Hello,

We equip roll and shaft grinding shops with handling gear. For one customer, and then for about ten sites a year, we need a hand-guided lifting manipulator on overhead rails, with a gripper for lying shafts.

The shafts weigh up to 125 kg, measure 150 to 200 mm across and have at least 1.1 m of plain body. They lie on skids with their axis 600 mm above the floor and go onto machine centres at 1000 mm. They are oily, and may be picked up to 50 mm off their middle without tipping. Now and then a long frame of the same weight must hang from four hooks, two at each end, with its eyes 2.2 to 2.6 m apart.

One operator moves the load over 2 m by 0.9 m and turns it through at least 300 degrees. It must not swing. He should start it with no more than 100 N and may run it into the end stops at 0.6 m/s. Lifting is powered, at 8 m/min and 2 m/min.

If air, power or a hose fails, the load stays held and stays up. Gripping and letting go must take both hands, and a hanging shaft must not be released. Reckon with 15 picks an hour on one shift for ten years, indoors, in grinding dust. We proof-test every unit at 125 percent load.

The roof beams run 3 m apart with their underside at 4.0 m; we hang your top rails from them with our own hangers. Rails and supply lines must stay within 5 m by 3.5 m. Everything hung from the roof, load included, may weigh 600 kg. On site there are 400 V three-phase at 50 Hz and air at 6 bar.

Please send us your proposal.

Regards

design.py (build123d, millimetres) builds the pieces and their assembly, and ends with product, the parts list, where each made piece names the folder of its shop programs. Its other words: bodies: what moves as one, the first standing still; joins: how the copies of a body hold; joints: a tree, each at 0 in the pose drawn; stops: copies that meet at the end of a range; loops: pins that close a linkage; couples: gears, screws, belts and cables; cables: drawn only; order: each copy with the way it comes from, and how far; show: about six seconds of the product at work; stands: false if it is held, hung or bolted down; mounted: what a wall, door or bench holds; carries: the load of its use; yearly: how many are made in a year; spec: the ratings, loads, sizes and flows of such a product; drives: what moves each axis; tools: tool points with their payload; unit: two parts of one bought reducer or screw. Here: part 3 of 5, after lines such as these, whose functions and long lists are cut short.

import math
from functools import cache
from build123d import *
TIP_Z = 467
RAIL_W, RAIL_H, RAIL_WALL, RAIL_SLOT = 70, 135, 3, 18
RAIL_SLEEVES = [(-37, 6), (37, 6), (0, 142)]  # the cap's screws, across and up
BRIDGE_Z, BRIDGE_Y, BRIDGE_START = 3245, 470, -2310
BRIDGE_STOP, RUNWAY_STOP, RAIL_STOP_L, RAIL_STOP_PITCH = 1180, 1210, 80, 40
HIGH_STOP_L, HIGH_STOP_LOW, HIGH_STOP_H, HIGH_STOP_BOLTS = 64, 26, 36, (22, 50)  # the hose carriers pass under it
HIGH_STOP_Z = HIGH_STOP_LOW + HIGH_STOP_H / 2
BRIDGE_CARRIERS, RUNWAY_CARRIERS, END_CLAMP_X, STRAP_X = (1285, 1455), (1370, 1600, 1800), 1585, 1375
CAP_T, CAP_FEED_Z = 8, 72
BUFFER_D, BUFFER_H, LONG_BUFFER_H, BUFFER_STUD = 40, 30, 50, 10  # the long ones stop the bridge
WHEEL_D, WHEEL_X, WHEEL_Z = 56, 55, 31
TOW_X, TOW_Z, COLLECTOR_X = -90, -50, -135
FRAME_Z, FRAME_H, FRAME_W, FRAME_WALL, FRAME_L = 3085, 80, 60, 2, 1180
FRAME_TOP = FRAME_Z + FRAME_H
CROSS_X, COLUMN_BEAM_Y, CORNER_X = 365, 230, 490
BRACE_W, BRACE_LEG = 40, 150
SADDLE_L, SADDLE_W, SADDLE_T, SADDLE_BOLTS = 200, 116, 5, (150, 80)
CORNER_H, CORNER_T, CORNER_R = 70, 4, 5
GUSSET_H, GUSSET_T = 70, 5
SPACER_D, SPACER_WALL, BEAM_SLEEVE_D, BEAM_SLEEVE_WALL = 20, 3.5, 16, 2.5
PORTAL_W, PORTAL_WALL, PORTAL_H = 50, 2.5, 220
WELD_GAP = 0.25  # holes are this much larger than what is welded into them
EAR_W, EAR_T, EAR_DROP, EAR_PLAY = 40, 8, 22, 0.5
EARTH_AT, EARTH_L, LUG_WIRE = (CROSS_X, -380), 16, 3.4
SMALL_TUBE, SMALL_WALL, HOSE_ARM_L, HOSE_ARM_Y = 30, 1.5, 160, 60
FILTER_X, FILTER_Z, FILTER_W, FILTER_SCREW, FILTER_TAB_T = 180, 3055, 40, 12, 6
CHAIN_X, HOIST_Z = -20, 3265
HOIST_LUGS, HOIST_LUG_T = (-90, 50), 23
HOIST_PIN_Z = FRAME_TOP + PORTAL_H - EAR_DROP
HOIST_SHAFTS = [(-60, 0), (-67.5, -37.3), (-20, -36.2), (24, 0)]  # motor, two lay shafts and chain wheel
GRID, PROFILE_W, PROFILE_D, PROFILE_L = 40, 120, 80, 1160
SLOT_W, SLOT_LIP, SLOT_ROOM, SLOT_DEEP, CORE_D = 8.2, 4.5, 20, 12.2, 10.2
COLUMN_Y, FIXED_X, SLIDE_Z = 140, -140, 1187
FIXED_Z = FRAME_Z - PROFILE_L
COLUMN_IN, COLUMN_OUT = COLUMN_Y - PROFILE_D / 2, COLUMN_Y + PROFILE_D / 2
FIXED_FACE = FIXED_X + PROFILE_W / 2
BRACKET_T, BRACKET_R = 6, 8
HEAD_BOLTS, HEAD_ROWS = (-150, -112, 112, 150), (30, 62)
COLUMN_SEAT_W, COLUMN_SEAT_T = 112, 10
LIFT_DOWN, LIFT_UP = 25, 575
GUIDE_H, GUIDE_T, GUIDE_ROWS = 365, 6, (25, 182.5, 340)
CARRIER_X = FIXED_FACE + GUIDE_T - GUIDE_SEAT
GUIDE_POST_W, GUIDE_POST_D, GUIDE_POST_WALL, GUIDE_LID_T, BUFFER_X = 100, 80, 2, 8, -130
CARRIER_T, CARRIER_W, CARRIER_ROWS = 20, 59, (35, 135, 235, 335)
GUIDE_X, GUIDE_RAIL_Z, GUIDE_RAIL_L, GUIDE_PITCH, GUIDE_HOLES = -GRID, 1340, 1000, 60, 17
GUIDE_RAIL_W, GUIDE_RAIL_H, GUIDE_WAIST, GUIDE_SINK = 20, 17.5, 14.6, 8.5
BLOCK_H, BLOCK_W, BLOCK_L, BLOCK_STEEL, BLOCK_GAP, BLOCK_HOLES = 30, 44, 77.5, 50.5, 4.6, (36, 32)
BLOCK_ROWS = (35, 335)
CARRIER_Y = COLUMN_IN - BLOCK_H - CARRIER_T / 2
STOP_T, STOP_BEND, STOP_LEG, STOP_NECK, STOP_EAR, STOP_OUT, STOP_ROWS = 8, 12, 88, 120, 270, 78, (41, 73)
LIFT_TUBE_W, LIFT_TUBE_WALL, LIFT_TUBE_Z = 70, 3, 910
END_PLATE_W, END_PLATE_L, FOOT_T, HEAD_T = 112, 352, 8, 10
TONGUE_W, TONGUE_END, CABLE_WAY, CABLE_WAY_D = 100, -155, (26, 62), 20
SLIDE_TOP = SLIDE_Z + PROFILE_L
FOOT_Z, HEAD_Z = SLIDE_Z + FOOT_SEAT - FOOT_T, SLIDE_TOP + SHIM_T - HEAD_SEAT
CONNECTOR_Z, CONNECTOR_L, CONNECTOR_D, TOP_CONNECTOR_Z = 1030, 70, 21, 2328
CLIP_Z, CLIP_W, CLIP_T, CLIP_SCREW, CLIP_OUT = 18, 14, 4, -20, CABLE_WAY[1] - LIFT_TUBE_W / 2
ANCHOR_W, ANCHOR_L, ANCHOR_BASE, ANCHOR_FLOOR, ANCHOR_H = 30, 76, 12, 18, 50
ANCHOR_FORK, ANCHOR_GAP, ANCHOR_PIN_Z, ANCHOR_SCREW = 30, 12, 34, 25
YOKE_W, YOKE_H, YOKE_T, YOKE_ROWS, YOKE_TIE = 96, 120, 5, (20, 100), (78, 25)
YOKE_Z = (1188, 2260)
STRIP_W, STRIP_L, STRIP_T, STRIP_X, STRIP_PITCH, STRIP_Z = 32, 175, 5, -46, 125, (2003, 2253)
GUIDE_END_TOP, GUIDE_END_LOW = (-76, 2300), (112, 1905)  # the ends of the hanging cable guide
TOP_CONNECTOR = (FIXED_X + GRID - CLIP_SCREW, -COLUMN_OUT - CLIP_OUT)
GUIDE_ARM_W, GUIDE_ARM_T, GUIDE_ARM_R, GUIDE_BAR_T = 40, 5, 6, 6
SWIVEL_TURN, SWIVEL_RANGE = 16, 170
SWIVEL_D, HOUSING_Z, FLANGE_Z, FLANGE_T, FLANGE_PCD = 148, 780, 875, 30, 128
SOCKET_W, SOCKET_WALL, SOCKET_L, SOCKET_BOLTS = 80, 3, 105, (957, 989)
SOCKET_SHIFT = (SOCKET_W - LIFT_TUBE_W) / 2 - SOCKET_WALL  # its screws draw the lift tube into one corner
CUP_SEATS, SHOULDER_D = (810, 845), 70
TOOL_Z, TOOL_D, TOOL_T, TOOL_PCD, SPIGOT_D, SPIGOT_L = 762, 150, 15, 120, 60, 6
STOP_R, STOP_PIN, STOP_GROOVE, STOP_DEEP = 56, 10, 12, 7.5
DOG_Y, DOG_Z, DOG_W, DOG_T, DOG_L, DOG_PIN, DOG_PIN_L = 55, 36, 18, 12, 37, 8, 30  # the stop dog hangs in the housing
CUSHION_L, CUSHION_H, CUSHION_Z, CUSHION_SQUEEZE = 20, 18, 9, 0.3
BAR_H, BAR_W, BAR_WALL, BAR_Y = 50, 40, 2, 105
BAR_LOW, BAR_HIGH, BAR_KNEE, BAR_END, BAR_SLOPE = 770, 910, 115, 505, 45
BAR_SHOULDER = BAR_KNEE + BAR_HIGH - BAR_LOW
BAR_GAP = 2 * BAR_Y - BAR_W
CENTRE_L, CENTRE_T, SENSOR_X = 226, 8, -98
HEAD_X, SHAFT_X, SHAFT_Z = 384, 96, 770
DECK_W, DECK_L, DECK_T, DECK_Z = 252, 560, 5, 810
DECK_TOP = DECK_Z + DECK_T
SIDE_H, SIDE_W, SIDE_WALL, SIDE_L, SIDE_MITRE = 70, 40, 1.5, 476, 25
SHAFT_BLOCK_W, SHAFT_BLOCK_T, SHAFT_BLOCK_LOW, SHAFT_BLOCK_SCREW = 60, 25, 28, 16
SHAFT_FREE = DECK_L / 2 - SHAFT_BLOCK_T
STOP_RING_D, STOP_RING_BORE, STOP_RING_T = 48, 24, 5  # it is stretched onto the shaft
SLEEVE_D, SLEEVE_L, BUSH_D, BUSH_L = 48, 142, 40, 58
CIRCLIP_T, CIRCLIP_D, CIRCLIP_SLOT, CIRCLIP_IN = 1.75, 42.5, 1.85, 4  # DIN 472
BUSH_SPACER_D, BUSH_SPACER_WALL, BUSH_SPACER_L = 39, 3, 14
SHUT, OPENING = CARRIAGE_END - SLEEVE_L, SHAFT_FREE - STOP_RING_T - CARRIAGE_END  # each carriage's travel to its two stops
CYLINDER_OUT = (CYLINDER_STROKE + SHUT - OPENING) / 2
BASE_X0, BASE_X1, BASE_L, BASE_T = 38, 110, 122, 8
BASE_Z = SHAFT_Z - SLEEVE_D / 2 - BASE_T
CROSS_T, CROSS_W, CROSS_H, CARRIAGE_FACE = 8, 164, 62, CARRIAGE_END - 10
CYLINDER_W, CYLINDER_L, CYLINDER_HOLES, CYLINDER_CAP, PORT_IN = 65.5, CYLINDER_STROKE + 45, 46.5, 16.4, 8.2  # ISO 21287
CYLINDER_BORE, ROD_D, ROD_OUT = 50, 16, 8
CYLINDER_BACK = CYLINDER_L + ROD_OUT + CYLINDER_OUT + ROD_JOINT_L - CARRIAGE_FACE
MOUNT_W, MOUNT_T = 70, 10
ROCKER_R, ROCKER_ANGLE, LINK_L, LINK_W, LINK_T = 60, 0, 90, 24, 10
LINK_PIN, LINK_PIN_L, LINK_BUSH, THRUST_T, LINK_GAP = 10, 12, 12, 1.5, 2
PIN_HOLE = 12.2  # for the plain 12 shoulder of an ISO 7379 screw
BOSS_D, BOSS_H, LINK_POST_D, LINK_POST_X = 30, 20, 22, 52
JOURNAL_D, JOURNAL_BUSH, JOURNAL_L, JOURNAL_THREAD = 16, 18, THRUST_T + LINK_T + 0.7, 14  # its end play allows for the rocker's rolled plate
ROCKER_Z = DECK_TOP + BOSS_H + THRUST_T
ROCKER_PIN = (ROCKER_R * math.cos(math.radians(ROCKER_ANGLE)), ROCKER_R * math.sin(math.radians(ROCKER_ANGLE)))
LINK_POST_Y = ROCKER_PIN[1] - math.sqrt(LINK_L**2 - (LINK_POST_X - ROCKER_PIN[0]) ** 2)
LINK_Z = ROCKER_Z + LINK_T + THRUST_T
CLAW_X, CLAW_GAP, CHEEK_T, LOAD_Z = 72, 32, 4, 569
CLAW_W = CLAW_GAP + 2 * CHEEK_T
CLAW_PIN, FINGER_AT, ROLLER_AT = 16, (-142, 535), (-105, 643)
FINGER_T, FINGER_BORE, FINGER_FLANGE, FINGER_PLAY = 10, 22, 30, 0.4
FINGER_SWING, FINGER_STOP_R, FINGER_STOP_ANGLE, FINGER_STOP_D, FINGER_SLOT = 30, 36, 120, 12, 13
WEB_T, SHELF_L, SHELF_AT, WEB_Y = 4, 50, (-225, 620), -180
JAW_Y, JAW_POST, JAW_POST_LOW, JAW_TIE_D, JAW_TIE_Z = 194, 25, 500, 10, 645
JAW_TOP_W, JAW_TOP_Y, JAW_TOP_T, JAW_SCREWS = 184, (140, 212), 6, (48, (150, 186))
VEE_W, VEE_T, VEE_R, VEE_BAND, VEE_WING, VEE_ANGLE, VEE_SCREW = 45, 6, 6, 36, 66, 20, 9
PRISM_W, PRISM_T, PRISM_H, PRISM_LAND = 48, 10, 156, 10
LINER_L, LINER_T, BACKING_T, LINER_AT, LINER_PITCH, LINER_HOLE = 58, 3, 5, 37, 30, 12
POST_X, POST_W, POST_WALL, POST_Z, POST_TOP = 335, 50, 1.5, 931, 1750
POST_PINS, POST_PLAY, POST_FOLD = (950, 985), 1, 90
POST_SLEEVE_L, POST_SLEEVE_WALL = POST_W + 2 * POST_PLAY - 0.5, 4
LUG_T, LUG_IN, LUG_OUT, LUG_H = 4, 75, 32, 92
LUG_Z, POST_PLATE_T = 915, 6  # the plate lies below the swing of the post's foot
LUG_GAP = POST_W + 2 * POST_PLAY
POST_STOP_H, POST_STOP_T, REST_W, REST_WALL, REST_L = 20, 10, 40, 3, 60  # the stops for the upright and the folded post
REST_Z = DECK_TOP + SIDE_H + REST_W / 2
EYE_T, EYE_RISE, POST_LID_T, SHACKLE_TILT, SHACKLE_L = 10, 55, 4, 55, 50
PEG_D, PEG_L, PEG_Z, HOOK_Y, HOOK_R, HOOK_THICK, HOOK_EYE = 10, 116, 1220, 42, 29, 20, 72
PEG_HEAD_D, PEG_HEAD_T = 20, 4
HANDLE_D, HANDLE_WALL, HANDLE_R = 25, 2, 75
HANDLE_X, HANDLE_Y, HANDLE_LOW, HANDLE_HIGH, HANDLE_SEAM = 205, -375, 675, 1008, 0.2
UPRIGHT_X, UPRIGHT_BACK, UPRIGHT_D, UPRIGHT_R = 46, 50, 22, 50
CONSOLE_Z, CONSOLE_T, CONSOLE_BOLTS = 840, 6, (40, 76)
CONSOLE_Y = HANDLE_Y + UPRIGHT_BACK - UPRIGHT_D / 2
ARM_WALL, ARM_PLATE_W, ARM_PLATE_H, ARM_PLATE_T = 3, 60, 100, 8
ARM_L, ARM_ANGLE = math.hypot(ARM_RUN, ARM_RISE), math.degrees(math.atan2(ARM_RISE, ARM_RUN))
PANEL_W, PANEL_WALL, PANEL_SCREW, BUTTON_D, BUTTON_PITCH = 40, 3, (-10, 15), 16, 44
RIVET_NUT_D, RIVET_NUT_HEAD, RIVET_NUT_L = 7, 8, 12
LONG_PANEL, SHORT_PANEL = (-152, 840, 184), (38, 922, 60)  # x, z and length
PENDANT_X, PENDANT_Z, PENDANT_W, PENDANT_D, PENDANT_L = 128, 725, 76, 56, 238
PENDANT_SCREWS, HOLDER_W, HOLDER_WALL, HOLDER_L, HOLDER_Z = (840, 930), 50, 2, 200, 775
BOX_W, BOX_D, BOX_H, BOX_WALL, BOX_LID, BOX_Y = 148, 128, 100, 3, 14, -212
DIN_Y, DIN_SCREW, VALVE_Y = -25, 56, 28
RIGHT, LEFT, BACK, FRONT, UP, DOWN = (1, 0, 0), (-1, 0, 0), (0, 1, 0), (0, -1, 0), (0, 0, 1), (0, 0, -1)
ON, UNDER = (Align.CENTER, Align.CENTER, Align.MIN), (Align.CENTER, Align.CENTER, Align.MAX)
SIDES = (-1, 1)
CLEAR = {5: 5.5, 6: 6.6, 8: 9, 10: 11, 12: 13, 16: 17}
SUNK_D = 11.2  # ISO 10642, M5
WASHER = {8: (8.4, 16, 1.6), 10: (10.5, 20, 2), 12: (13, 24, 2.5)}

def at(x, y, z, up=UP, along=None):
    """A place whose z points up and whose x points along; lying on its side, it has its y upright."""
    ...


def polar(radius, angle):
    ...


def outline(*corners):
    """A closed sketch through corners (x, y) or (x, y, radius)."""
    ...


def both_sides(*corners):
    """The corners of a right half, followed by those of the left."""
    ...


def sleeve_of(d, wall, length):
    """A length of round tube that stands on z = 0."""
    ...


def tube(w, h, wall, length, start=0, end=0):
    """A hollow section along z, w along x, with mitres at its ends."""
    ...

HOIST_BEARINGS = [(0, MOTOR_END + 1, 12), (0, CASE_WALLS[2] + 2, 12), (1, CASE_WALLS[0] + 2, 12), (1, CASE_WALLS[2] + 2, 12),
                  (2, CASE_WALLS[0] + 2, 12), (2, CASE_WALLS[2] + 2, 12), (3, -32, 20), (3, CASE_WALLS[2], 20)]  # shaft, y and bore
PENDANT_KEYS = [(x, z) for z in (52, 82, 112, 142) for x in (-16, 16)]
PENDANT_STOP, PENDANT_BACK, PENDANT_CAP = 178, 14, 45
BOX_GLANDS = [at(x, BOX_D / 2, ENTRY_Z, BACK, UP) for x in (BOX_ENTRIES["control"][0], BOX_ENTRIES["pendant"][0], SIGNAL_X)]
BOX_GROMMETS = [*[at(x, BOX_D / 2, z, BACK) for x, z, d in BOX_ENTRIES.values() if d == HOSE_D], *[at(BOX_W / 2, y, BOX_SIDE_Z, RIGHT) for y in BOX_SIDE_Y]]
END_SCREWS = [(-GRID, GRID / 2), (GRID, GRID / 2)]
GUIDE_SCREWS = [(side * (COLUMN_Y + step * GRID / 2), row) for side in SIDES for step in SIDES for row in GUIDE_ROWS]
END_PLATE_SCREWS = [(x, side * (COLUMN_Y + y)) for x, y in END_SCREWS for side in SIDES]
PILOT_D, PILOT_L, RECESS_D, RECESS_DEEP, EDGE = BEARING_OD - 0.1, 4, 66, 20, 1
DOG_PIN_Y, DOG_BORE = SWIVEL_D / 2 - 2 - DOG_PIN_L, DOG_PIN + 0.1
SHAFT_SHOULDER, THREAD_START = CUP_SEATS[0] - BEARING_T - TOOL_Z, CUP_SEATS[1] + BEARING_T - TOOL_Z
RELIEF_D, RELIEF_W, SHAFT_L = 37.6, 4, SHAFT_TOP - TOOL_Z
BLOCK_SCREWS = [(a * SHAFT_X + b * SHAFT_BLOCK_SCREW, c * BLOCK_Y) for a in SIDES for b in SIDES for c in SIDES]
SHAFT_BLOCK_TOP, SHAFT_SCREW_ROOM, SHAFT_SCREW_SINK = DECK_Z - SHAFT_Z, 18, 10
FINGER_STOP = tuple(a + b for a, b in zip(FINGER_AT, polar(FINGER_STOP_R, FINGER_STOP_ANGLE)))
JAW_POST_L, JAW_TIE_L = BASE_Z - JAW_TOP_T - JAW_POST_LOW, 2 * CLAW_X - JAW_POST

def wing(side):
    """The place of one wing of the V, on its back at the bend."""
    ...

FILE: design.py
@cache
def make_prism():
    rise = ((PRISM_H - VEE_BAND) / 2 - PRISM_LAND) * math.tan(math.radians(VEE_ANGLE))
    with BuildPart() as prism:
        extrude(outline(*both_sides((PRISM_H / 2, -PRISM_T), (PRISM_H / 2, rise), (PRISM_H / 2 - PRISM_LAND, rise), (VEE_BAND / 2, 0, VEE_R + VEE_T))), amount=PRISM_W / 2, both=True)
        with Locations(*[at(side * VEE_SCREW, 0, 0, BACK) for side in SIDES]):
            Hole(CLEAR[6] / 2)
    return prism.part


@cache
def make_vee_plate():
    band, (run, rise), (back, lift) = VEE_BAND / 2, polar(VEE_WING, VEE_ANGLE), polar(VEE_T, 90 + VEE_ANGLE)
    inner = band - VEE_T * math.tan(math.radians(VEE_ANGLE / 2))
    with BuildPart() as plate:
        extrude(Plane.YZ * outline(*both_sides((band, 0, VEE_R + VEE_T), (band + run, rise), (band + run + back, rise + lift), (inner, VEE_T, VEE_R))), amount=VEE_W / 2, both=True)
        with GridLocations(1, 2 * VEE_SCREW, 1, 2):
            Hole(CLEAR[6] / 2)
        with Locations(*[wing(side) * Pos(0, LINER_AT + step * LINER_PITCH / 2, 0) for side in SIDES for step in SIDES]):
            Cylinder(2.5, VEE_T, align=ON, mode=Mode.SUBTRACT)
    return plate.part


@cache
def make_pad_backing():
    with BuildPart() as backing:
        with BuildSketch():
            RectangleRounded(VEE_W, LINER_L, 2)
        extrude(amount=BACKING_T)
        with Locations((0, 0, BACKING_T)), GridLocations(1, LINER_PITCH, 1, 2):
            CounterSinkHole(CLEAR[5] / 2, SUNK_D / 2, counter_sink_angle=90)
    return backing.part


@cache
def make_jaw_pad():
    """Oil-proof rubber of 80 Shore A, which keeps the load from sliding along its axis."""
    with BuildPart() as pad:
        with BuildSketch():
            RectangleRounded(VEE_W, LINER_L, 2)
        extrude(amount=LINER_T)
        with GridLocations(1, LINER_PITCH, 1, 2):
            Hole(LINER_HOLE / 2)
    return pad.part


# ---- Posts ----


@cache
def make_post_plate():
    with BuildPart() as plate:
        with BuildSketch():
            RectangleRounded(LUG_IN + LUG_OUT + 10, BAR_GAP, 3)
        extrude(amount=POST_PLATE_T)
    return plate.part


@cache
def make_post_lug():
    with BuildPart() as lug:
        extrude(outline((-LUG_IN, 0), (LUG_OUT, 0), (LUG_OUT, LUG_H, 16), (-45, LUG_H - 8, 25), (-LUG_IN, 26)), amount=LUG_T)
        with Locations(*[(0, z - LUG_Z) for z in POST_PINS]):
            Hole(PIN_HOLE / 2)
    return lug.part


@cache
def make_post_stop():
    with BuildPart() as stop:
        Box(LUG_GAP, POST_STOP_H, POST_STOP_T, align=ON)
    return stop.part


@cache
def make_post_rest():
    """With 613 N on its slings the folded post bears on it with 3.6 kN, and is bent there with 98 MPa."""
    return tube(REST_W, REST_W, REST_WALL, REST_L)


@cache
def make_post():
    with BuildPart() as post:
        add(tube(POST_W, POST_W, POST_WALL, POST_TOP - POST_Z))
        with Locations(*[at(0, 0, z - POST_Z, FRONT) for z in POST_PINS]):
            Hole((SPACER_D + WELD_GAP) / 2)
        with Locations(at(0, 0, PEG_Z - POST_Z, FRONT)):
            Hole((PEG_D + WELD_GAP) / 2)
    return post.part


@cache
def make_post_sleeve():
    return sleeve_of(SPACER_D, (SPACER_D - PIN_HOLE) / 2, POST_SLEEVE_L)


@cache
def make_post_lid():
    with BuildPart() as lid:
        with BuildSketch():
            RectangleRounded(POST_W - 1, POST_W - 1, 3)
        extrude(amount=POST_LID_T)
    return lid.part


@cache
def make_post_eye():
    half = POST_W / 2 - 1
    with BuildPart() as eye:
        extrude(outline(*both_sides((half, POST_LID_T), (half, EYE_RISE + half, half - 1))), amount=EYE_T)
        with Locations((0, EYE_RISE)):
            Hole(CLEAR[12] / 2)
    return eye.part


@cache
def make_hook_peg():
    with BuildPart() as peg:
        Cylinder(PEG_D / 2, PEG_L)
    return peg.part


@cache
def make_peg_head():
    with BuildPart() as head:
        Cylinder(PEG_HEAD_D / 2, PEG_HEAD_T, align=ON)
    return head.part


# ---- Handle ----

HANDLE_H = HANDLE_HIGH - HANDLE_LOW


def bent_tube(d, wall, radius, *points):
    with BuildPart() as part:
        with BuildLine() as path:
            FilletPolyline(*points, radius=radius)
        with BuildSketch(Plane(points[0], z_dir=Vector(points[1]) - Vector(points[0]))):
            Circle(d / 2)
            Circle(d / 2 - wall, mode=Mode.SUBTRACT)
        sweep(path=path.line)
    return part.part


COPE = 6.5  # the uprights end this far short of the loop's centre line
LOOP_PATH = [(HANDLE_SEAM / 2, 0), (HANDLE_X, 0), (HANDLE_X, HANDLE_H), (-HANDLE_X, HANDLE_H), (-HANDLE_X, 0), (-HANDLE_SEAM / 2, 0)]
UPRIGHT_PATH = [(COPE, COPE), (UPRIGHT_BACK, UPRIGHT_BACK), (UPRIGHT_BACK, HANDLE_H - UPRIGHT_BACK), (COPE, HANDLE_H - COPE)]


@cache
def make_handle_loop():
    return bent_tube(HANDLE_D, HANDLE_WALL, HANDLE_R, *LOOP_PATH)


@cache
def make_handle_upright():
    with BuildPart() as upright:
        add(bent_tube(UPRIGHT_D, HANDLE_WALL, UPRIGHT_R, *UPRIGHT_PATH))
        with Locations((0, 0), (0, HANDLE_H)):
            Hole(HANDLE_D / 2)
    return upright.part


PANEL_SCREWS = [(x + PANEL_SCREW[0], z + side * PANEL_SCREW[1]) for x, z, _ in (LONG_PANEL, SHORT_PANEL) for side in SIDES]


@cache
def make_console():
    edge = [(-172, -25, 5), (-62, -25, 5), (-62, -52, 5), (62, -52, 5), (62, -25, 5), (148, -25, 5), (148, 104, 5), (108, 104, 5), (108, 25, 5),
            (62, 25, 5), (62, 72, 5), (38, 72, 5), (38, 108, 5), (16, 108, 5), (16, 52, 5), (-62, 52, 5), (-62, 25, 5), (-172, 25, 5)]
    with BuildPart() as console:
        extrude(outline(*edge), amount=CONSOLE_T)
        with GridLocations(*CONSOLE_BOLTS, 2, 2):
            Hole(CLEAR[8] / 2)
        with Locations(*[(x, z - CONSOLE_Z) for x, z in PANEL_SCREWS], *[(PENDANT_X, z - CONSOLE_Z) for z in PENDANT_SCREWS]):
            Hole(CLEAR[5] / 2)
    return console.part


@cache
def make_handle_arm():
    return tube(BAR_W, BAR_W, ARM_WALL, ARM_L, ARM_ANGLE, ARM_ANGLE)


@cache
def make_arm_plate():
    with BuildPart() as plate:
        with BuildSketch():
            RectangleRounded(ARM_PLATE_W, ARM_PLATE_H, 5)
        extrude(amount=ARM_PLATE_T)
        with GridLocations(*CONSOLE_BOLTS, 2, 2):
            Hole(4)
    return plate.part


def panel(length, buttons):
    with BuildPart() as part:
        with Locations((0, 0, -length / 2)):
            add(tube(PANEL_W, PANEL_W, PANEL_WALL, length))
        with Locations(at(0, -PANEL_W / 2, 0, FRONT)), GridLocations(1, BUTTON_PITCH, 1, buttons):  # M16 x 1
            Cylinder(BUTTON_D / 2, PANEL_WALL, align=UNDER, mode=Mode.SUBTRACT)
        with Locations(at(PANEL_SCREW[0], PANEL_W / 2, 0, BACK)), GridLocations(1, 2 * PANEL_SCREW[1], 1, 2):
            CounterSinkHole(RIVET_NUT_D / 2, RIVET_NUT_HEAD / 2, PANEL_WALL, counter_sink_angle=90)
    return part.part


@cache
def make_long_panel():
    return panel(LONG_PANEL[2], 4)


@cache
def make_short_panel():
    return panel(SHORT_PANEL[2], 1)


@cache
def make_pendant_holder():
    with BuildPart() as holder:
        add(tube(HOLDER_W, HOLDER_W, HOLDER_WALL, HOLDER_L))
        with Locations(*[at(0, 0, z - HOLDER_Z, FRONT) for z in PENDANT_SCREWS]):
            Hole(CLEAR[5] / 2)
    return holder.part


# ---- Where the pieces go, and in which order ----

PLACES, BODIES, JOINS, GROUPS = {}, {"runway": []}, [], []
FLOOR, HALL, GRIPPER = Pos(0, 0, -TIP_Z), Location(), Rot(0, 0, SWIVEL_TURN)


def numbers(vector):
    return [round(value, 6) + 0 for value in vector]


def point(frame, *xyz):
    return numbers((FLOOR * frame * Pos(*xyz)).position)


def direction(frame, way):
    return numbers((frame * Pos(*way)).position - frame.position)


def join(kind, copy, *others):
    JOINS.extend([copy, other, kind] for other in others)


class Job:
    """A sub-assembly: its steps, the body that its pieces move with, and the frame that they are placed in."""

    def __init__(self, name, body, frame=Location()):
        self.name, self.body, self.frame, self.steps = name, body, frame, []

    def copy(self, piece, place, body=None):
        PLACES.setdefault(piece, []).append(FLOOR * self.frame * place)
        name = f"{piece}-{len(PLACES[piece])}"
        BODIES.setdefault(body or self.body, []).append(name)
        return name

    def step(self, copies, way, travel):
        self.steps.append({"put": copies, "from": direction(self.frame, way), "travel": travel} if self.steps else {"put": copies})

    def put(self, piece, *places, way=None, travel=60, body=None, **joins):
        """Copies of a piece. Each comes along its own axis unless a way is given, and is joined to the copies named."""
        copies, steps = [self.copy(piece, place, body) for place in places], {}
        for copy, place in zip(copies, places):
            steps.setdefault(way or tuple(direction(place, UP)), []).append(copy)
            for kind, others in joins.items():
                join(kind, copy, *([others] if isinstance(others, str) else others))
        for heading, group in steps.items():
            self.step(group, heading, travel)
        return copies if len(copies) > 1 else copies[0]

    def screw(self, kind, m, length, *places, body=None):
        return self.put(f"{kind} M{m}x{length}", *places, travel=length + 2, body=body)

    def bolt(self, kind, m, length, grip, *places):
        copies = self.screw(kind, m, length, *places)
        self.put(f"Locknut M{m}", *[place * at(0, 0, -grip, DOWN) for place in places], travel=length - grip + 2)
        return copies

    def pin(self, piece, m, length, *places):
        """Shoulder screws, placed at the end of their plain shoulder, with washers and locknuts."""
        self.put(piece, *places, travel=length + 20)
        self.put(f"Washer M{m}", *[place * at(0, 0, 0, DOWN) for place in places], travel=20)
        self.put(f"Locknut M{m}", *[place * at(0, 0, -WASHER[m][2], DOWN) for place in places], travel=20)

    def fit(self, job, way=UP, travel=100):
        """A sub-assembly that was built aside."""
        name = f"{job.name} {len(GROUPS) + 1}"
        GROUPS.append({"group": name, "steps": job.steps})
        self.step([f"@{name}"], way, travel)

    def lead(self, *moves):
        """What was put last comes by these straight moves, listed from its place outward."""
        self.steps[-1] = {"put": self.steps[-1]["put"], "path": [direction(self.frame, move) for move in moves]}


def in_slot(screw, t):
    """The place of the slot nut under a screw that holds a plate of thickness t."""
    return at(*(screw * Pos(0, 0, -t - SLOT_LIP)).position, direction(screw, UP), UP)


def fit_connector(job, clip):
    """A plug and socket in the control cable, held by a clip."""
    pair = Job("connector", job.body)
    plug = pair.put("Cable connector", clip * at(0, -CLIP_Z, CLIP_OUT, BACK))
    pair.put("Connector clip", clip, way=DOWN, travel=30, clamp=plug)
    job.fit(pair, FRONT)
    job.screw("Cap screw", 5, 12, clip * Pos(CLIP_SCREW, 0, CLIP_T))


def fit_cap_screw(job, place, lug_turn=None):
    """The top screw of a rail's cap, which bonds the rail to earth if it has a lug."""
    if lug_turn:
        job.put("Rail lug", place * Rot(0, 0, lug_turn), travel=10)
    job.screw("Cap screw", 10, 30, place * Pos(0, 0, 1 if lug_turn else 0))


def build_rail(kind, body, frame, length, trolleys, stop, carriers, live, runner):
    """One rail with all that runs in it. Returns the job, and the copies that meet at the ends of the travel."""
    job, whole = Job("rail", body, frame), Location()
    buffer, buffer_h = ("Long buffer", LONG_BUFFER_H) if kind == "runway" else ("Buffer", BUFFER_H)
    rail = job.copy(f"Live {kind} rail" if live else f"{kind.capitalize()} rail", whole)
    job.step([rail, job.copy(f"{kind.capitalize()} conductor", whole)] if live else [rail], UP, 0)
    runners = []
    for x, towing in reversed(trolleys):
        place = at(x, 0, 0, UP, towing or RIGHT)
        if live and towing:
            pair = Job("collector", runner, frame * place)
            runners.append(pair.put("Trolley", whole))
            pair.put("Collector", whole, way=LEFT)
            pair.screw("Cap screw", 8, 12, at(TOW_X, -9, TOW_Z, FRONT))
            job.fit(pair, LEFT, x + 200)
        else:
            runners.append(job.put("Trolley", place, way=LEFT, travel=x + 120, body=runner))
    block = Job("rail stop", body, frame * Pos(stop, 0, 0))
    block.put("High stop" if carriers else "Rail stop", whole)
    stop_buffer = block.put(buffer, at(0, 0, HIGH_STOP_Z if carriers else WHEEL_Z, LEFT))
    job.fit(block, RIGHT, length - stop + buffer_h + 10)
    if carriers:
        job.bolt("Bolt", 10, 90, RAIL_W, *[at(stop + x, -RAIL_W / 2, HIGH_STOP_Z, FRONT) for x in HIGH_STOP_BOLTS])
        # The site hangs its air hose in the carriers, from the end clamp to the frame's hose arm. They are parked, though they roll under the stop
        job.put("Cable carrier", *[Pos(x, 0, 0) for x in carriers], way=RIGHT, travel=length - stop, rests=rail)
    else:
        job.put("Rail stop plate", Pos(stop, 0, 0), way=DOWN)
        job.screw("Cap screw", 10, 30, *[at(stop + (RAIL_STOP_L + side * RAIL_STOP_PITCH) / 2, 0, -8, DOWN) for side in SIDES])
    if carriers and kind == "bridge":
        job.put("End clamp", Pos(END_CLAMP_X - BRIDGE_START, 0, 0), way=RIGHT, travel=200, clamp=rail)  # drawn without its clamping screw
        job.steps.append({"put": [strap := job.copy("Strap", Pos(STRAP_X - BRIDGE_START, 0, 0))], "in_place": "tied"})
        join("tie", strap, rail)
    buffers = []
    for x, way in ((0, LEFT), (length, RIGHT)):
        end = at(x, 0, 0, way)
        cap = Job("rail cap", body, frame * end)
        cap.put("Rail cap", whole)
        buffers.append(cap.put(buffer, at(0, WHEEL_Z, 0, DOWN)))
        cap.put("Cable gland" if live and x else "Blanking plug", Pos(0, CAP_FEED_Z, CAP_T))
        job.fit(cap, way, buffer_h + 20)
        tied = kind == "bridge" and not x
        if not tied:
            job.screw("Cap screw", 10, 30, *[end * Pos(y, z, CAP_T) for y, z in RAIL_SLEEVES[:2]])
        fit_cap_screw(job, end * Pos(*RAIL_SLEEVES[2], CAP_T), -90 if tied else 90 if x and (live or kind == "runway") else None)
    return job, rail, [runners[1], buffers[0]], [runners[0], stop_buffer]

def build_frame():
    job, middle = Job("frame", "trolley"), FRAME_Z + FRAME_H / 2
    inside_x, inside_y = CROSS_X - FRAME_W / 2, BRIDGE_Y - FRAME_W / 2
    front = job.put("Side tube", at(-FRAME_L / 2, -BRIDGE_Y, middle, RIGHT, UP))
    cross = job.put("Cross tube", *[at(side * CROSS_X, -inside_y, middle, BACK, UP) for side in SIDES], weld=front)
    rear = job.put("Side tube", at(-FRAME_L / 2, BRIDGE_Y, middle, RIGHT, UP), way=BACK, weld=cross)
    beams = job.put("Column beam", *[at(-inside_x, side * COLUMN_BEAM_Y, middle, RIGHT, UP) for side in SIDES], way=UP, travel=100, weld=cross)
    for side, beam, member in zip(SIDES, beams, cross):
        job.put("Beam sleeve", *[at(FIXED_X + x, side * COLUMN_BEAM_Y, FRAME_Z) for x in HEAD_BOLTS], travel=100, weld=beam)
        job.put("Knee brace", at(side * inside_x, inside_y - BRACE_LEG, middle, (-side, 1, 0), (-side, -1, 0)), way=UP, travel=80, weld=[member, rear])
    posts = [job.put("Portal post", at(side * CROSS_X, 0, FRAME_TOP), weld=member) for side, member in zip(SIDES, cross)]
    half, level = CROSS_X + PORTAL_W / 2 + 5, FRAME_TOP + PORTAL_H + PORTAL_W / 2
    portal = job.put("Portal beam", at(-half, 0, level, RIGHT), way=UP, weld=posts)
    job.put("Hoist ear", *[at(CHAIN_X + x + side * (HOIST_LUG_T / 2 + EAR_PLAY), 0, HOIST_PIN_Z, (side, 0, 0)) for x in HOIST_LUGS for side in SIDES], way=DOWN, weld=portal)
    for y, member in ((-BRIDGE_Y, front), (BRIDGE_Y, rear)):
        for x in (-CORNER_X, CORNER_X):
            saddle = job.put("Saddle", at(x, y, FRAME_TOP), weld=member)
            job.put("Gusset", *[at(x - side * GUSSET_T / 2, y + side * FRAME_W / 2, FRAME_TOP, (side, 0, 0)) for side in SIDES], way=DOWN, travel=90, weld=[member, saddle])
    arm = job.put("Hose arm", at(CROSS_X, HOSE_ARM_Y, FRAME_Z, DOWN), weld=cross[1])
    tab = at(FILTER_X, FRAME_W / 2 - COLUMN_BEAM_Y, FILTER_Z, BACK)
    job.put("Filter tab", tab, weld=beams[0])
    job.put("Earth stud", at(*EARTH_AT, FRAME_TOP), weld=cross[1])
    for y, member in ((-BRIDGE_Y, front), (BRIDGE_Y, rear)):
        job.put("Frame plug", *[at(side * FRAME_L / 2, y, middle, (side, 0, 0), UP) for side in SIDES], press=member)
    job.put("Portal plug", *[at(side * half, 0, level, (side, 0, 0)) for side in SIDES], press=portal)
    job.put("Hose arm plug", at(CROSS_X, HOSE_ARM_Y, FRAME_Z - HOSE_ARM_L, DOWN), press=arm)
    job.put("Earth lug", at(*EARTH_AT, FRAME_TOP + 1, UP, FRONT), travel=20)
    job.put("Locknut M6", at(*EARTH_AT, FRAME_TOP + 2), travel=20)
    job.put("Corner bracket", *[corner * Pos(0, 0, FRAME_TOP + SADDLE_T) for corner in CORNERS])
    job.bolt("Bolt", 8, 20, SADDLE_T + CORNER_T, *[corner * at(a * SADDLE_BOLTS[0] / 2, b * SADDLE_BOLTS[1] / 2, FRAME_TOP, DOWN) for corner in CORNERS for a in SIDES for b in SIDES])
    job.put("Filter regulator", Pos(FILTER_X, (FRAME_W - FILTER_W) / 2 - COLUMN_BEAM_Y, FILTER_Z), way=FRONT)
    job.screw("Cap screw", 5, 12, *[tab * Pos(side * FILTER_SCREW, 0, FILTER_TAB_T) for side in SIDES])
    return job


def build_fixed_column():
    job = Job("fixed column", "trolley")
    guide, stop = at(FIXED_FACE, 0, FIXED_Z, RIGHT), at(FIXED_FACE + STOP_T, 0, HEAD_Z + HEAD_T + LIFT_UP + BUFFER_H, LEFT, BACK)
    bar = at(FIXED_X, -COLUMN_OUT, GUIDE_END_TOP[1], FRONT)
    clip = at(TOP_CONNECTOR[0], -COLUMN_OUT, TOP_CONNECTOR_Z + CLIP_Z, FRONT)
    seats = [at(FIXED_X, side * COLUMN_Y, FRAME_Z, UP, (side, 0, 0)) for side in SIDES]
    brackets = [at(FIXED_X, side * COLUMN_OUT, FRAME_Z, (0, side, 0)) for side in SIDES]
    guide_screws = [guide * Pos(x, y, GUIDE_T) for x, y in GUIDE_SCREWS]
    stop_screws = [stop * at(side * (COLUMN_Y - GRID / 2), -row, 0, DOWN) for side in SIDES for row in STOP_ROWS]
    bolts = [bracket * Pos(x, -row, BRACKET_T) for bracket in brackets for x in (-GRID, 0, GRID) for row in HEAD_ROWS] + [bar * Pos(x, 0, GUIDE_BAR_T) for x in (0, GRID)]
    nuts = [in_slot(screw, GUIDE_T) for screw in guide_screws] + [in_slot(screw, STOP_T) for screw in stop_screws] + [in_slot(bolt, BRACKET_T) for bolt in bolts]

    weldment = Job("guide", "trolley")
    plate = weldment.put("Guide plate", guide)
    post = weldment.put("Guide post", at(BUFFER_X, 0, FIXED_Z + GUIDE_LID_T), way=LEFT, weld=plate)
    weldment.put("Guide lid", at(BUFFER_X, 0, FIXED_Z + GUIDE_LID_T, DOWN), at(BUFFER_X, 0, FIXED_Z + GUIDE_H - GUIDE_LID_T), weld=[plate, post])
    low = weldment.put("Buffer", at(BUFFER_X, 0, FIXED_Z + GUIDE_H))
    job.fit(weldment)
    for side in SIDES:
        column, foot = Job("fixed profile", "trolley"), at(FIXED_X, side * COLUMN_Y, FIXED_Z, UP, (side, 0, 0))
        profile = column.put("Fixed profile", foot)
        row = [column.copy("Slot nut M8", nut) for nut in nuts if nut.position.Y * side > 0]
        if side < 0:
            row.append(column.copy("Slot nut M5", in_slot(clip * Pos(CLIP_SCREW, 0, 0), 0)))
        column.step(row, UP, PROFILE_L)
        column.put("Profile cap", foot, way=DOWN, press=profile)
        job.fit(column, LEFT)
    job.screw("Cap screw", 8, 16, *guide_screws)
    job.put("Stop plate", stop, way=RIGHT, travel=100)
    job.put("Washer M8", *stop_screws, travel=10)
    job.screw("Bolt", 8, 20, *[screw * Pos(0, 0, WASHER[8][2]) for screw in stop_screws])
    high = job.put("Buffer", stop * at(0, 0, FIXED_FACE + STOP_T - BUFFER_X, BACK))
    for side, bracket, seat in zip(SIDES, brackets, seats):
        weldment = Job("head bracket", "trolley")
        weldment.put("Column seat", seat, weld=weldment.put("Head bracket", bracket))
        job.fit(weldment, (0, side, 0))
    job.screw("Cap screw", 12, 35, *[seat * Pos(x, y, COLUMN_SEAT_T) for seat in seats for x, y in END_SCREWS])
    job.put("Cable guide bar", bar)
    job.screw("Bolt", 8, 16, *bolts)
    end = at(GUIDE_END_TOP[0], -COLUMN_OUT - GUIDE_BAR_T, GUIDE_END_TOP[1], FRONT)
    job.put("Cable guide end", end)
    job.screw("Cap screw", 5, 10, end * Pos(0, 0, 4))
    fit_connector(job, clip)
    return job, low, high


def build_hoist():
    job, here = Job("hoist", "trolley", Pos(CHAIN_X, 0, HOIST_Z)), Location()
    parts = [job.copy(f"Hoist {name}", here) for name in ("case", "motor housing", "stator", "fan cover", "brake", "limit switch", "switchgear", "cover")]
    parts += [job.copy(f"Hoist {name}", here, name) for name in HOIST_TRAIN]
    for shaft, y, bore in HOIST_BEARINGS:
        parts.append(job.copy("Hoist shaft bearing" if bore == 12 else "Hoist wheel bearing", at(HOIST_SHAFTS[shaft][0], y, HOIST_SHAFTS[shaft][1], BACK)))
    return parts


def build_slide():
    job = Job("sliding column", "slide")
    top = HEAD_Z + HEAD_T
    weldment = Job("lift tube", "slide")
    lift = weldment.put("Lift tube", at(0, 0, LIFT_TUBE_Z))
    weldment.put("Head plate", at(0, 0, top, DOWN), way=UP, weld=lift)
    weldment.put("Foot plate", at(0, 0, FOOT_Z), way=DOWN, travel=SLIDE_Z - LIFT_TUBE_Z + 10, weld=lift)
    weldment.put("Lift sleeve", at(LIFT_TUBE_W / 2, 0, SOCKET_BOLTS[0], LEFT), at(0, LIFT_TUBE_W / 2, SOCKET_BOLTS[1], FRONT), travel=80, weld=lift)  # these welds are dressed flush
    job.fit(weldment)

    yokes = [at(0, 0, YOKE_Z[0], FRONT), at(0, 0, YOKE_Z[1], BACK, RIGHT)]
    arm = at(PROFILE_W / 2, -COLUMN_OUT - GUIDE_BAR_T, GUIDE_END_LOW[1], RIGHT, UP)
    strips = [at(-GRID, -COLUMN_OUT, z, FRONT) for z in STRIP_Z]
    yoke_bolts = [yoke * at(GRID, row, side * (COLUMN_OUT + YOKE_T), (0, 0, side)) for yoke in yokes for row in YOKE_ROWS for side in SIDES]
    arm_bolts = [arm * Pos(0, (side * GRID - PROFILE_D) / 2 - GUIDE_BAR_T, GUIDE_ARM_T) for side in SIDES]
    strip_screws = [strip * Pos(0, side * STRIP_PITCH / 2, STRIP_T) for strip in strips for side in SIDES]
    nuts = [in_slot(bolt, YOKE_T) for bolt in yoke_bolts] + [in_slot(bolt, GUIDE_ARM_T) for bolt in arm_bolts]
    for side in SIDES:
        column, inward = Job("sliding profile", "slide"), (0, -side, 0)
        column.put("Sliding profile", at(0, side * COLUMN_Y, SLIDE_Z, UP, (side, 0, 0)))
        column.put("Slot nut M8", *[nut for nut in nuts if nut.position.Y * side > 0], way=UP, travel=PROFILE_L)
        if side < 0:
            column.put("Slot nut M5", *[in_slot(screw, STRIP_T) for screw in strip_screws], way=UP, travel=PROFILE_L)
        rail = at(GUIDE_X, side * COLUMN_IN, GUIDE_RAIL_Z + GUIDE_RAIL_L / 2, inward, UP)
        column.put("Slot strip", in_slot(rail, 0), way=UP, travel=PROFILE_L)
        column.put("Guide rail", rail)
        column.screw("Cap screw", 5, 20, *[rail * Pos((k - GUIDE_HOLES // 2) * GUIDE_PITCH, 0, GUIDE_RAIL_H - GUIDE_SINK) for k in range(GUIDE_HOLES)])
        blocks = [at(GUIDE_X, side * COLUMN_IN, FIXED_Z + row, inward, UP) for row in BLOCK_ROWS]
        column.put("Guide block", *blocks, way=UP, travel=500, body="trolley")
        column.put("Block carrier", at(CARRIER_X, side * CARRIER_Y - CARRIER_T / 2, FIXED_Z, BACK, UP), way=inward, body="trolley")
        column.screw("Cap screw", 5, 25, *[block * Pos(a * BLOCK_HOLES[0] / 2, b * BLOCK_HOLES[1] / 2, BLOCK_H + CARRIER_T) for block in blocks for a in SIDES for b in SIDES], body="trolley")
        job.fit(column, (0, side, 0), 150)
        job.put("Profile shim", at(0, side * COLUMN_Y, SLIDE_TOP, UP, (side, 0, 0)), way=(0, side, 0), travel=PROFILE_D)
    job.screw("Cap screw", 12, 35, *[at(x, y, z, way) for z, way in ((top, UP), (FOOT_Z, DOWN)) for x, y in END_PLATE_SCREWS])
    for yoke in yokes:
        weldment = Job("yoke", "slide", yoke)
        tie = weldment.put("Yoke tie", at(*YOKE_TIE, -COLUMN_OUT))
        weldment.put("Yoke plate", at(0, 0, COLUMN_OUT), weld=tie)
        weldment.put("Yoke plate", at(0, 0, -COLUMN_OUT - YOKE_T), way=DOWN, weld=tie)
        job.fit(weldment, RIGHT)
    job.put("Cable guide arm", arm)
    job.screw("Bolt", 8, 16, *yoke_bolts, *arm_bolts)
    end = at(GUIDE_END_LOW[0], -COLUMN_OUT - GUIDE_BAR_T, GUIDE_END_LOW[1], FRONT)
    job.put("Cable guide end", end)
    job.screw("Cap screw", 5, 10, end * Pos(0, 0, 4))
    job.put("Rubbing strip", *strips)
    job.screw("Sunk screw", 5, 16, *strip_screws)
    for side, gland in zip(SIDES, ("Cable gland", "Hose gland")):
        job.put(gland, at(CABLE_WAY[0], side * CABLE_WAY[1], FOOT_Z, DOWN))
    job.put("Chain anchor", at(CHAIN_X, 0, top))
    job.screw("Cap screw", 10, 25, *[at(CHAIN_X, side * ANCHOR_SCREW, top + ANCHOR_BASE) for side in SIDES])
    job.put("Slack chain switch", at(CHAIN_X, 0, top + ANCHOR_PIN_Z))
    job.pin("Anchor pin", 10, ANCHOR_FORK, at(CHAIN_X, ANCHOR_FORK / 2, top + ANCHOR_PIN_Z, FRONT))
    fit_connector(job, at(CABLE_WAY[0], -LIFT_TUBE_W / 2, CONNECTOR_Z + CLIP_Z, FRONT))
    return job


def build_swivel():
    job, foot = Job("swivel", "slide"), FLANGE_Z + FLANGE_T
    housing = job.put("Swivel housing", at(0, 0, HOUSING_Z))
    job.put("Stop cushion", *[at(side * DOG_W / 2, DOG_Y, HOUSING_Z + CUSHION_Z, UP, (side, 0, 0)) for side in SIDES], way=DOWN, travel=40, glue=housing)
    dog = job.put("Stop dog", at(0, DOG_Y + DOG_T / 2, HOUSING_Z + DOG_Z, FRONT), way=DOWN)
    job.put("Dowel 8x30", at(0, DOG_PIN_Y, HOUSING_Z + DOG_Z, BACK), travel=40, press=housing)
    spindle = Job("swivel shaft", "gripper", GRIPPER * Pos(0, 0, TOOL_Z))
    shaft = spindle.put("Swivel shaft", Location())
    pin = spindle.put("Dowel 10x24", at(*polar(STOP_R, -90), 0), press=shaft)  # flush below, where it stands on the centre plate
    for seat, way in zip(CUP_SEATS, (DOWN, UP)):
        cup, cone = job.copy("Bearing cup", at(0, 0, seat, way)), job.copy("Bearing cone", at(0, 0, seat, way), "gripper")
        job.step([cup, cone], way, 60)
        join("press", cup, housing)
        join("press", cone, shaft)
        if way == DOWN:
            job.put("Shaft seal", at(0, 0, HOUSING_Z + EDGE), way=DOWN, press=housing)
            job.fit(spindle, DOWN, SHAFT_L)
    job.put("Shaft nut", at(0, 0, TOOL_Z + THREAD_START), body="gripper")
    weldment = Job("socket", "slide")
    flange = weldment.put("Swivel flange", at(0, 0, FLANGE_Z))
    socket = weldment.put("Socket", at(SOCKET_SHIFT, SOCKET_SHIFT, foot), weld=flange)
    for side in SIDES:
        face = SOCKET_SHIFT + side * SOCKET_W / 2
        weldment.put("Socket pad", at(face, 0, SOCKET_BOLTS[0], (side, 0, 0)), at(0, face, SOCKET_BOLTS[1], (0, side, 0), (side, 0, 0)), weld=socket)
    job.fit(weldment)
    job.screw("Cap screw", 8, 50, *[at(*polar(FLANGE_PCD / 2, angle), foot) for angle in range(30, 360, 60)])
    return job, [pin, dog]


def build_gripper_frame():
    job, tops, middles = Job("gripper frame", "gripper", GRIPPER), {side: [] for side in SIDES}, []
    centre = job.put("Centre plate", at(0, 0, TOOL_Z - CENTRE_T))
    run, rise = polar(1, BAR_SLOPE)
    for y in (-BAR_Y, BAR_Y):
        middles.append(job.put("Beam middle", at(-BAR_KNEE, y, BAR_LOW, RIGHT, UP), way=(0, y / BAR_Y, 0), weld=centre))
        for side in SIDES:
            slope = job.put("Beam slope", at(side * BAR_KNEE, y, BAR_LOW, (side * run, 0, rise), (-side * rise, 0, run)), weld=middles[-1])
            tops[side].append(job.put("Beam top", at(side * BAR_SHOULDER, y, BAR_HIGH, (side, 0, 0), UP), weld=slope))
            job.put("Beam lid", at(side * BAR_END, y, BAR_HIGH, (side, 0, 0), UP), weld=tops[side][-1])
    (lean, tilt), rests = polar(1, SIDE_MITRE), []
    for side in SIDES:
        post, x = at(side * POST_X, 0, LUG_Z, UP, (side, 0, 0)), side * HEAD_X
        plate = job.put("Post plate", post * Pos((LUG_OUT - LUG_IN) / 2, 0, -POST_PLATE_T), weld=tops[side])
        face = LUG_GAP / 2
        lugs = job.put("Post lug", *[post * at(0, side * y, 0, FRONT) * Pos(0, 0, -LUG_T * (side * y > 0)) for y in (-face, face)], way=UP, weld=plate)
        job.put("Weld nut", at(side * POST_X, face + LUG_T, POST_PINS[1], BACK), travel=20, weld=lugs[1])
        job.put("Post stop", at(side * (POST_X - POST_W / 2), 0, POST_PINS[1], (-side, 0, 0)), way=UP, weld=lugs)
        head, level = Job("deck", "gripper", GRIPPER * Pos(x, 0, 0)), DECK_TOP + SIDE_H / 2
        deck = head.put("Deck", at(0, 0, DECK_Z))
        head.put("Rocker boss", at(0, 0, DECK_TOP), weld=deck)
        head.put("Cylinder mount", at(0, CYLINDER_BACK, SHAFT_Z, BACK), way=DOWN, weld=deck)
        for edge in (-SHAFT_X, SHAFT_X):
            beam = head.put("Side beam", at(edge, -SIDE_L / 2, level, BACK, UP), way=UP, weld=[deck, *tops[side]])
            head.put("Side beam lid", *[at(edge, end * SIDE_L / 2, level, (0, end * lean, tilt), (0, -end * tilt, lean)) for end in SIDES], weld=beam)
            if edge * side > 0:
                rests.append(head.put("Post rest", at(edge, -REST_L / 2, REST_Z, BACK), way=UP, weld=beam))
        job.fit(head, DOWN)
    run, rise = polar(1, ARM_ANGLE)
    arm = job.put("Handle arm", at(0, -BAR_Y - BAR_W / 2, BAR_LOW, (0, -run, rise), (0, rise, run)), weld=middles[0])
    job.put("Arm plate", at(0, CONSOLE_Y + ARM_PLATE_T, CONSOLE_Z, FRONT), weld=arm)
    for side, rest in zip(SIDES, rests):
        job.put("Rest plug", *[at(side * (HEAD_X + SHAFT_X), end * REST_L / 2, REST_Z, (0, end, 0)) for end in SIDES], travel=20, press=rest)
    return job


def build_carriage(kind, body, frame):
    """Two sleeves on their base plates, as the rear carriage lies."""
    job = Job("carriage", body, frame)
    cross = job.put(f"{kind} cross plate", at(0, CARRIAGE_FACE, SHAFT_Z, BACK))
    bases = job.put(f"{kind} base", at(0, CARRIAGE_FACE, BASE_Z + BASE_T, DOWN, LEFT), at(0, CARRIAGE_FACE, BASE_Z), way=FRONT, weld=cross)
    sleeves = [job.put(f"{kind} sleeve", at(side * SHAFT_X, SHUT, SHAFT_Z, BACK), way=FRONT, travel=150, weld=[cross, base]) for side, base in zip(SIDES, bases)]
    post = job.put(f"{kind} link post", at(-LINK_POST_X, -LINK_POST_Y, BASE_Z + BASE_T), weld=bases[0])
    return job, bases, sleeves, post


def fit_bushes(carriage, end, sleeves, post):
    """Two ball bushes and a spacer between two circlips in each sleeve, and the plain bush of the link post."""
    for side, sleeve in zip(SIDES, sleeves):
        mouth = at(side * SHAFT_X, end * SHUT, SHAFT_Z, (0, end, 0))
        first = CIRCLIP_IN + CIRCLIP_T
        carriage.put("Circlip", mouth * Pos(0, 0, CIRCLIP_IN), way=(0, -end, 0), travel=20, snap=sleeve)
        for piece, z in (("Ball bush", first), ("Bush spacer", first + BUSH_L), ("Ball bush", first + BUSH_L + BUSH_SPACER_L)):
            carriage.put(piece, mouth * Pos(0, 0, z), travel=SLEEVE_L)
        carriage.put("Circlip", mouth * Pos(0, 0, SLEEVE_L - CIRCLIP_IN - CIRCLIP_SLOT), travel=20, snap=sleeve)
    carriage.put("Link bush", at(-end * LINK_POST_X, -end * LINK_POST_Y, LINK_Z - LINK_GAP - LINK_T), travel=20, press=post)


def build_claws(hand, frame):
    body, turn = f"{hand} claws", Rot(0, 0, 180)
    job, bases, sleeves, post = build_carriage("Claw", body, frame * turn)
    job.frame, forks = frame, {}
    for side, base in zip(SIDES, reversed(bases)):
        x = side * CLAW_X
        forks[side] = cheeks = job.put("Claw cheek", *[at(x + face, 0, BASE_Z, RIGHT) for face in (-CLAW_W / 2, CLAW_GAP / 2)], way=DOWN, weld=base)
        job.put("Claw web", at(x, WEB_Y + WEB_T, (BASE_Z + SHELF_AT[1] + WEB_T) / 2, FRONT), travel=80, weld=[base, *cheeks])
        job.put("Claw shelf", at(x, SHELF_AT[0] + SHELF_L / 2, SHELF_AT[1]), way=FRONT, travel=80, weld=cheeks)
    for side in SIDES:
        x, out, name = side * CLAW_X, (side, 0, 0), f"{hand} finger {(side + 3) // 2}"
        lever = Job("finger", name, frame)
        finger = lever.put("Finger", at(x - FINGER_T / 2, *FINGER_AT, RIGHT))
        lever.put("Finger bush", *[at(x + face * FINGER_T / 2, *FINGER_AT, (face, 0, 0)) for face in SIDES], press=finger)
        job.fit(lever, DOWN, 120)
        stop = job.put("Stop pin", at(x - side * CLAW_W / 2, *FINGER_STOP, out), press=forks[side])
        job.put("Claw roller", at(x, *ROLLER_AT, RIGHT), way=BACK, travel=80)
        job.pin("Claw pin", 12, CLAW_W, *[at(x - side * CLAW_W / 2, *spot, out) for spot in (FINGER_AT, ROLLER_AT)])
        JOINTS.append({"name": name, "type": "hinge", "on": body, "moves": name, "at": point(frame, x, *FINGER_AT), "axis": direction(frame, RIGHT), "range": [0, FINGER_SWING], "holds_by": "load"})
        STOPS.extend({"joint": name, "at": angle, "between": [finger, stop]} for angle in (0, FINGER_SWING))
    return job, sleeves[::-1], post


def build_jaws(hand, frame):
    body = f"{hand} jaws"
    job, _, sleeves, post = build_carriage("Jaw", body, frame)
    jaw = Job("jaw", body, frame)
    top = jaw.put("Jaw top", at(0, 0, BASE_Z - JAW_TOP_T))
    posts = jaw.put("Jaw post", *[at(side * CLAW_X, JAW_Y, JAW_POST_LOW) for side in SIDES], way=DOWN, weld=top)
    jaw.put("Jaw tie", at(-JAW_TIE_L / 2, JAW_Y, JAW_TIE_Z, RIGHT), way=FRONT, weld=posts)
    job.fit(jaw, DOWN)
    job.screw("Cap screw", 8, 16, *[at(side * JAW_SCREWS[0], y, BASE_Z - JAW_TOP_T, DOWN) for side in SIDES for y in JAW_SCREWS[1]])
    for side in SIDES:
        seat = (side * CLAW_X, JAW_Y - JAW_POST / 2 - PRISM_T, LOAD_Z)
        vee = at(*seat, FRONT)
        job.put("Prism", at(*seat, RIGHT, UP), way=FRONT)
        job.put("Vee plate", vee)
        job.screw("Cap screw", 6, 40, *[vee * Pos(0, y, VEE_T) for y in (-VEE_SCREW, VEE_SCREW)])
        for half in SIDES:
            pad = Job("pad", body, frame * vee * wing(half) * Pos(0, LINER_AT, VEE_T))
            pad.put("Jaw pad", Pos(0, 0, BACKING_T), travel=10, glue=pad.put("Pad backing", Location()))
            job.fit(pad, FRONT, 20)
            job.screw("Sunk screw", 5, 10, *[vee * wing(half) * Pos(0, LINER_AT + step * LINER_PITCH / 2, VEE_T + BACKING_T) for step in SIDES])
    return job, sleeves, post


def build_linkage(hand, frame):
    """The rocker and its two links, which keep claws and jaws at equal distances from the middle."""
    name = f"{hand} rocker"
    job, up = Job("linkage", name, frame), direction(frame, UP)
    rocker = job.put("Rocker", Pos(0, 0, ROCKER_Z) * Rot(0, 0, ROCKER_ANGLE))
    job.put("Rocker bush", at(0, 0, ROCKER_Z), press=rocker)
    JOINTS.append({"name": name, "type": "hinge", "on": "gripper", "moves": name, "at": point(frame, 0, 0, ROCKER_Z), "axis": up})
    for side, carriage in ((1, "claws"), (-1, "jaws")):
        body, pin, post = f"{hand} {carriage} link", [side * c for c in ROCKER_PIN], (side * LINK_POST_X, side * LINK_POST_Y)
        arm = Job("link", body, frame)
        link = arm.put("Link", at(*pin, LINK_Z, UP, (post[0] - pin[0], post[1] - pin[1], 0)))
        arm.put("Link bush", at(*pin, LINK_Z), press=link)
        arm.put("Dowel 10x24", at(*post, LINK_Z + LINK_T, DOWN), press=link)
        job.put("Thrust washer", at(*pin, ROCKER_Z + LINK_T))
        job.fit(arm)
        job.put("Link pin", at(*pin, ROCKER_Z + LINK_T))
        JOINTS.append({"name": body, "type": "hinge", "on": name, "moves": body, "at": point(frame, *pin, LINK_Z), "axis": up})
        LOOPS.append({"between": [body, f"{hand} {carriage}"], "at": point(frame, *post, LINK_Z), "axis": up})
    return job


def fit_head(job, hand, frame):
    job.frame, claw_body, jaw_body = frame, f"{hand} claws", f"{hand} jaws"
    back = at(0, CYLINDER_BACK, SHAFT_Z, FRONT)
    barrel, piston = job.copy("Cylinder body", back), job.copy("Cylinder rod", back * Pos(0, 0, CYLINDER_OUT), claw_body)
    job.step([barrel, piston], DOWN, 100)
    job.screw("Cap screw", 8, 25, *[back * at(a * CYLINDER_HOLES / 2, b * CYLINDER_HOLES / 2, -MOUNT_T, DOWN) for a in SIDES for b in SIDES])
    job.put("Rod joint", back * Pos(0, 0, CYLINDER_L + ROD_OUT + CYLINDER_OUT), travel=20, body=claw_body)
    for name, end in (("open", 1), ("shut", -1)):  # they come in under the beams
        job.put("Elbow", ELBOWS[name])
        job.lead((0, 0, 25), (0, end * 400, 0))
    job.put("Reed switch", at(4.5 - CYLINDER_W / 2, REED_Y, SHAFT_Z, LEFT), travel=20, clamp=barrel)

    guides = Job("carriages", "gripper", frame)
    shafts = guides.put("Guide shaft", *[at(side * SHAFT_X, 0, SHAFT_Z, BACK) for side in SIDES])
    meeting = []
    for end, build, body in ((-1, build_claws, claw_body), (1, build_jaws, jaw_body)):
        carriage, sleeves, post = build(hand, frame)
        out, inward = (0, end, 0), (0, -end, 0)
        fit_bushes(carriage, end, sleeves, post)
        guides.fit(carriage, out, 200)
        rings = [guides.put("Stop ring", at(side * SHAFT_X, end * (SHAFT_FREE - STOP_RING_T), SHAFT_Z, out), press=shaft) for side, shaft in zip(SIDES, shafts)]
        blocks = [at(side * SHAFT_X, end * SHAFT_FREE, SHAFT_Z, out) for side in SIDES]
        guides.put("Shaft block", *blocks)
        guides.screw("Cap screw", 10, 25, *[block * Pos(0, 0, SHAFT_BLOCK_T - SHAFT_SCREW_SINK) for block in blocks])
        JOINTS.append({"name": body, "type": "slide", "on": "gripper", "moves": body, "at": point(frame, 0, end * CARRIAGE_FACE, SHAFT_Z), "axis": direction(frame, inward), "range": [-OPENING, SHUT]})
        STOPS.append({"joint": body, "at": -OPENING, "between": [sleeves[0], rings[0]]})
        meeting.append(sleeves[0])
    STOPS.extend({"joint": body, "at": SHUT, "between": meeting} for body in (claw_body, jaw_body))
    job.fit(guides, DOWN, 150)
    job.screw("Cap screw", 6, 20, *[at(x, y, DECK_TOP) for x, y in BLOCK_SCREWS])
    job.screw("Cap screw", 10, 20, at(0, -CARRIAGE_FACE - CROSS_T, SHAFT_Z, FRONT), body=claw_body)
    job.put("Rocker washer", at(0, 0, ROCKER_Z - THRUST_T))
    job.lead((0, 0, 16), (0, -400, 0))
    job.fit(build_linkage(hand, frame))
    job.lead((0, 0, 16), (0, -400, 0))
    journal = at(0, 0, DECK_TOP + BOSS_H + JOURNAL_L)
    job.put("Pivot washer", journal, travel=10)
    job.screw("Cap screw", 8, 12, journal * Pos(0, 0, 2))
    DRIVES.append({"joint": claw_body, "by": [barrel, piston], "rated": CLAW_FORCE, "peak": CLAW_FORCE, "speed": 65})
    job.frame = GRIPPER


def fit_control_box(job):
    job.frame = GRIPPER * Pos(-HEAD_X, BOX_Y, DECK_TOP)
    case = Job("box", "gripper", job.frame)
    box = case.put("Control box", Location())
    case.put("Cable gland", *BOX_GLANDS[:2], travel=10)
    case.put("Signal gland", BOX_GLANDS[2], travel=10)
    case.put("Gland nut", *[gland * at(0, 0, -BOX_WALL, DOWN) for gland in BOX_GLANDS], travel=10)
    case.put("Grommet", *BOX_GROMMETS, travel=10, press=box)
    case.put("Valve", Pos(0, VALVE_Y, BOX_WALL), travel=100)
    case.put("Silencer", at(0, VALVE_Y, 0, DOWN), travel=12)
    job.fit(case)
    job.lead((0, -4, 0), (0, 0, 100))
    row = Job("terminals", "gripper", job.frame * Pos(0, DIN_Y, BOX_WALL))
    rail = row.put("DIN rail", Location())
    row.put("Terminal block", Pos(TERMINAL_X, 0, 0), way=RIGHT, travel=100, clamp=rail)
    for x in RELAYS:
        row.put("Relay", Pos(x, 0, 0), way=LEFT, clamp=rail)
    job.fit(row)
    job.screw("Cap screw", 5, 10, *[Pos(side * DIN_SCREW, y, BOX_WALL + t) for y, t in ((DIN_Y, 1), (VALVE_Y, 2)) for side in SIDES])
    job.put("Control box lid", Pos(0, 0, BOX_H - BOX_LID))
    job.screw("Cap screw", 5, 20, *[Pos(a * (BOX_W / 2 - 8), b * (BOX_D / 2 - 8), BOX_H - 6) for a in SIDES for b in SIDES])
    job.frame = GRIPPER


def build_handle():
    job, face = Job("handle", "gripper", GRIPPER), CONSOLE_Y - CONSOLE_T
    console = job.put("Console", at(0, CONSOLE_Y, CONSOLE_Z, FRONT))
    uprights = job.put("Handle upright", *[at(side * UPRIGHT_X, HANDLE_Y, HANDLE_LOW, RIGHT) for side in SIDES], way=BACK, travel=80, weld=console)
    job.put("Handle loop", at(0, HANDLE_Y, HANDLE_LOW, FRONT), weld=uprights)
    for name, (x, z, length), colours in (("Long panel", LONG_PANEL, ("Red", "Green", "Black", "Black")), ("Short panel", SHORT_PANEL, ("Yellow",))):
        middle = Pos(x, face - PANEL_W / 2, z)
        box = Job("panel", "gripper", GRIPPER * middle)
        case = box.put(name, Location())
        nuts = [at(PANEL_SCREW[0], PANEL_W / 2, side * PANEL_SCREW[1], BACK) for side in SIDES]
        box.put("Rivet nut", *nuts, travel=20, crimp=case)
        for k, colour in enumerate(colours):
            box.put(f"{colour} button", at(0, -PANEL_W / 2, (k - (len(colours) - 1) / 2) * BUTTON_PITCH, FRONT))
        box.put("Panel plug", at(0, 0, length / 2), at(0, 0, -length / 2, DOWN), press=case)
        job.fit(box, FRONT)
        job.screw("Cap screw", 5, 20, *[middle * nut * Pos(0, 0, CONSOLE_T) for nut in nuts])
    holder = Job("holder", "gripper", GRIPPER * Pos(PENDANT_X, face - HOLDER_W / 2, HOLDER_Z))
    holder.put("Holder plug", at(0, 0, 0, DOWN), at(0, 0, HOLDER_L), press=holder.put("Pendant holder", Location()))
    job.fit(holder, FRONT)
    foot = Pos(PENDANT_X, face - HOLDER_W, PENDANT_Z)
    pendant = [job.copy("Pendant back", foot), job.copy("Pendant front", foot), job.copy("Pendant stop", foot * at(0, -PENDANT_D, PENDANT_STOP, FRONT))]
    job.step(pendant + [job.copy("Pendant key", foot * at(x, -PENDANT_D - 2, z, FRONT)) for x, z in PENDANT_KEYS], FRONT, 60)
    job.screw("Cap screw", 5, 65, *[at(PENDANT_X, CONSOLE_Y, z, BACK) for z in PENDANT_SCREWS])
    return job
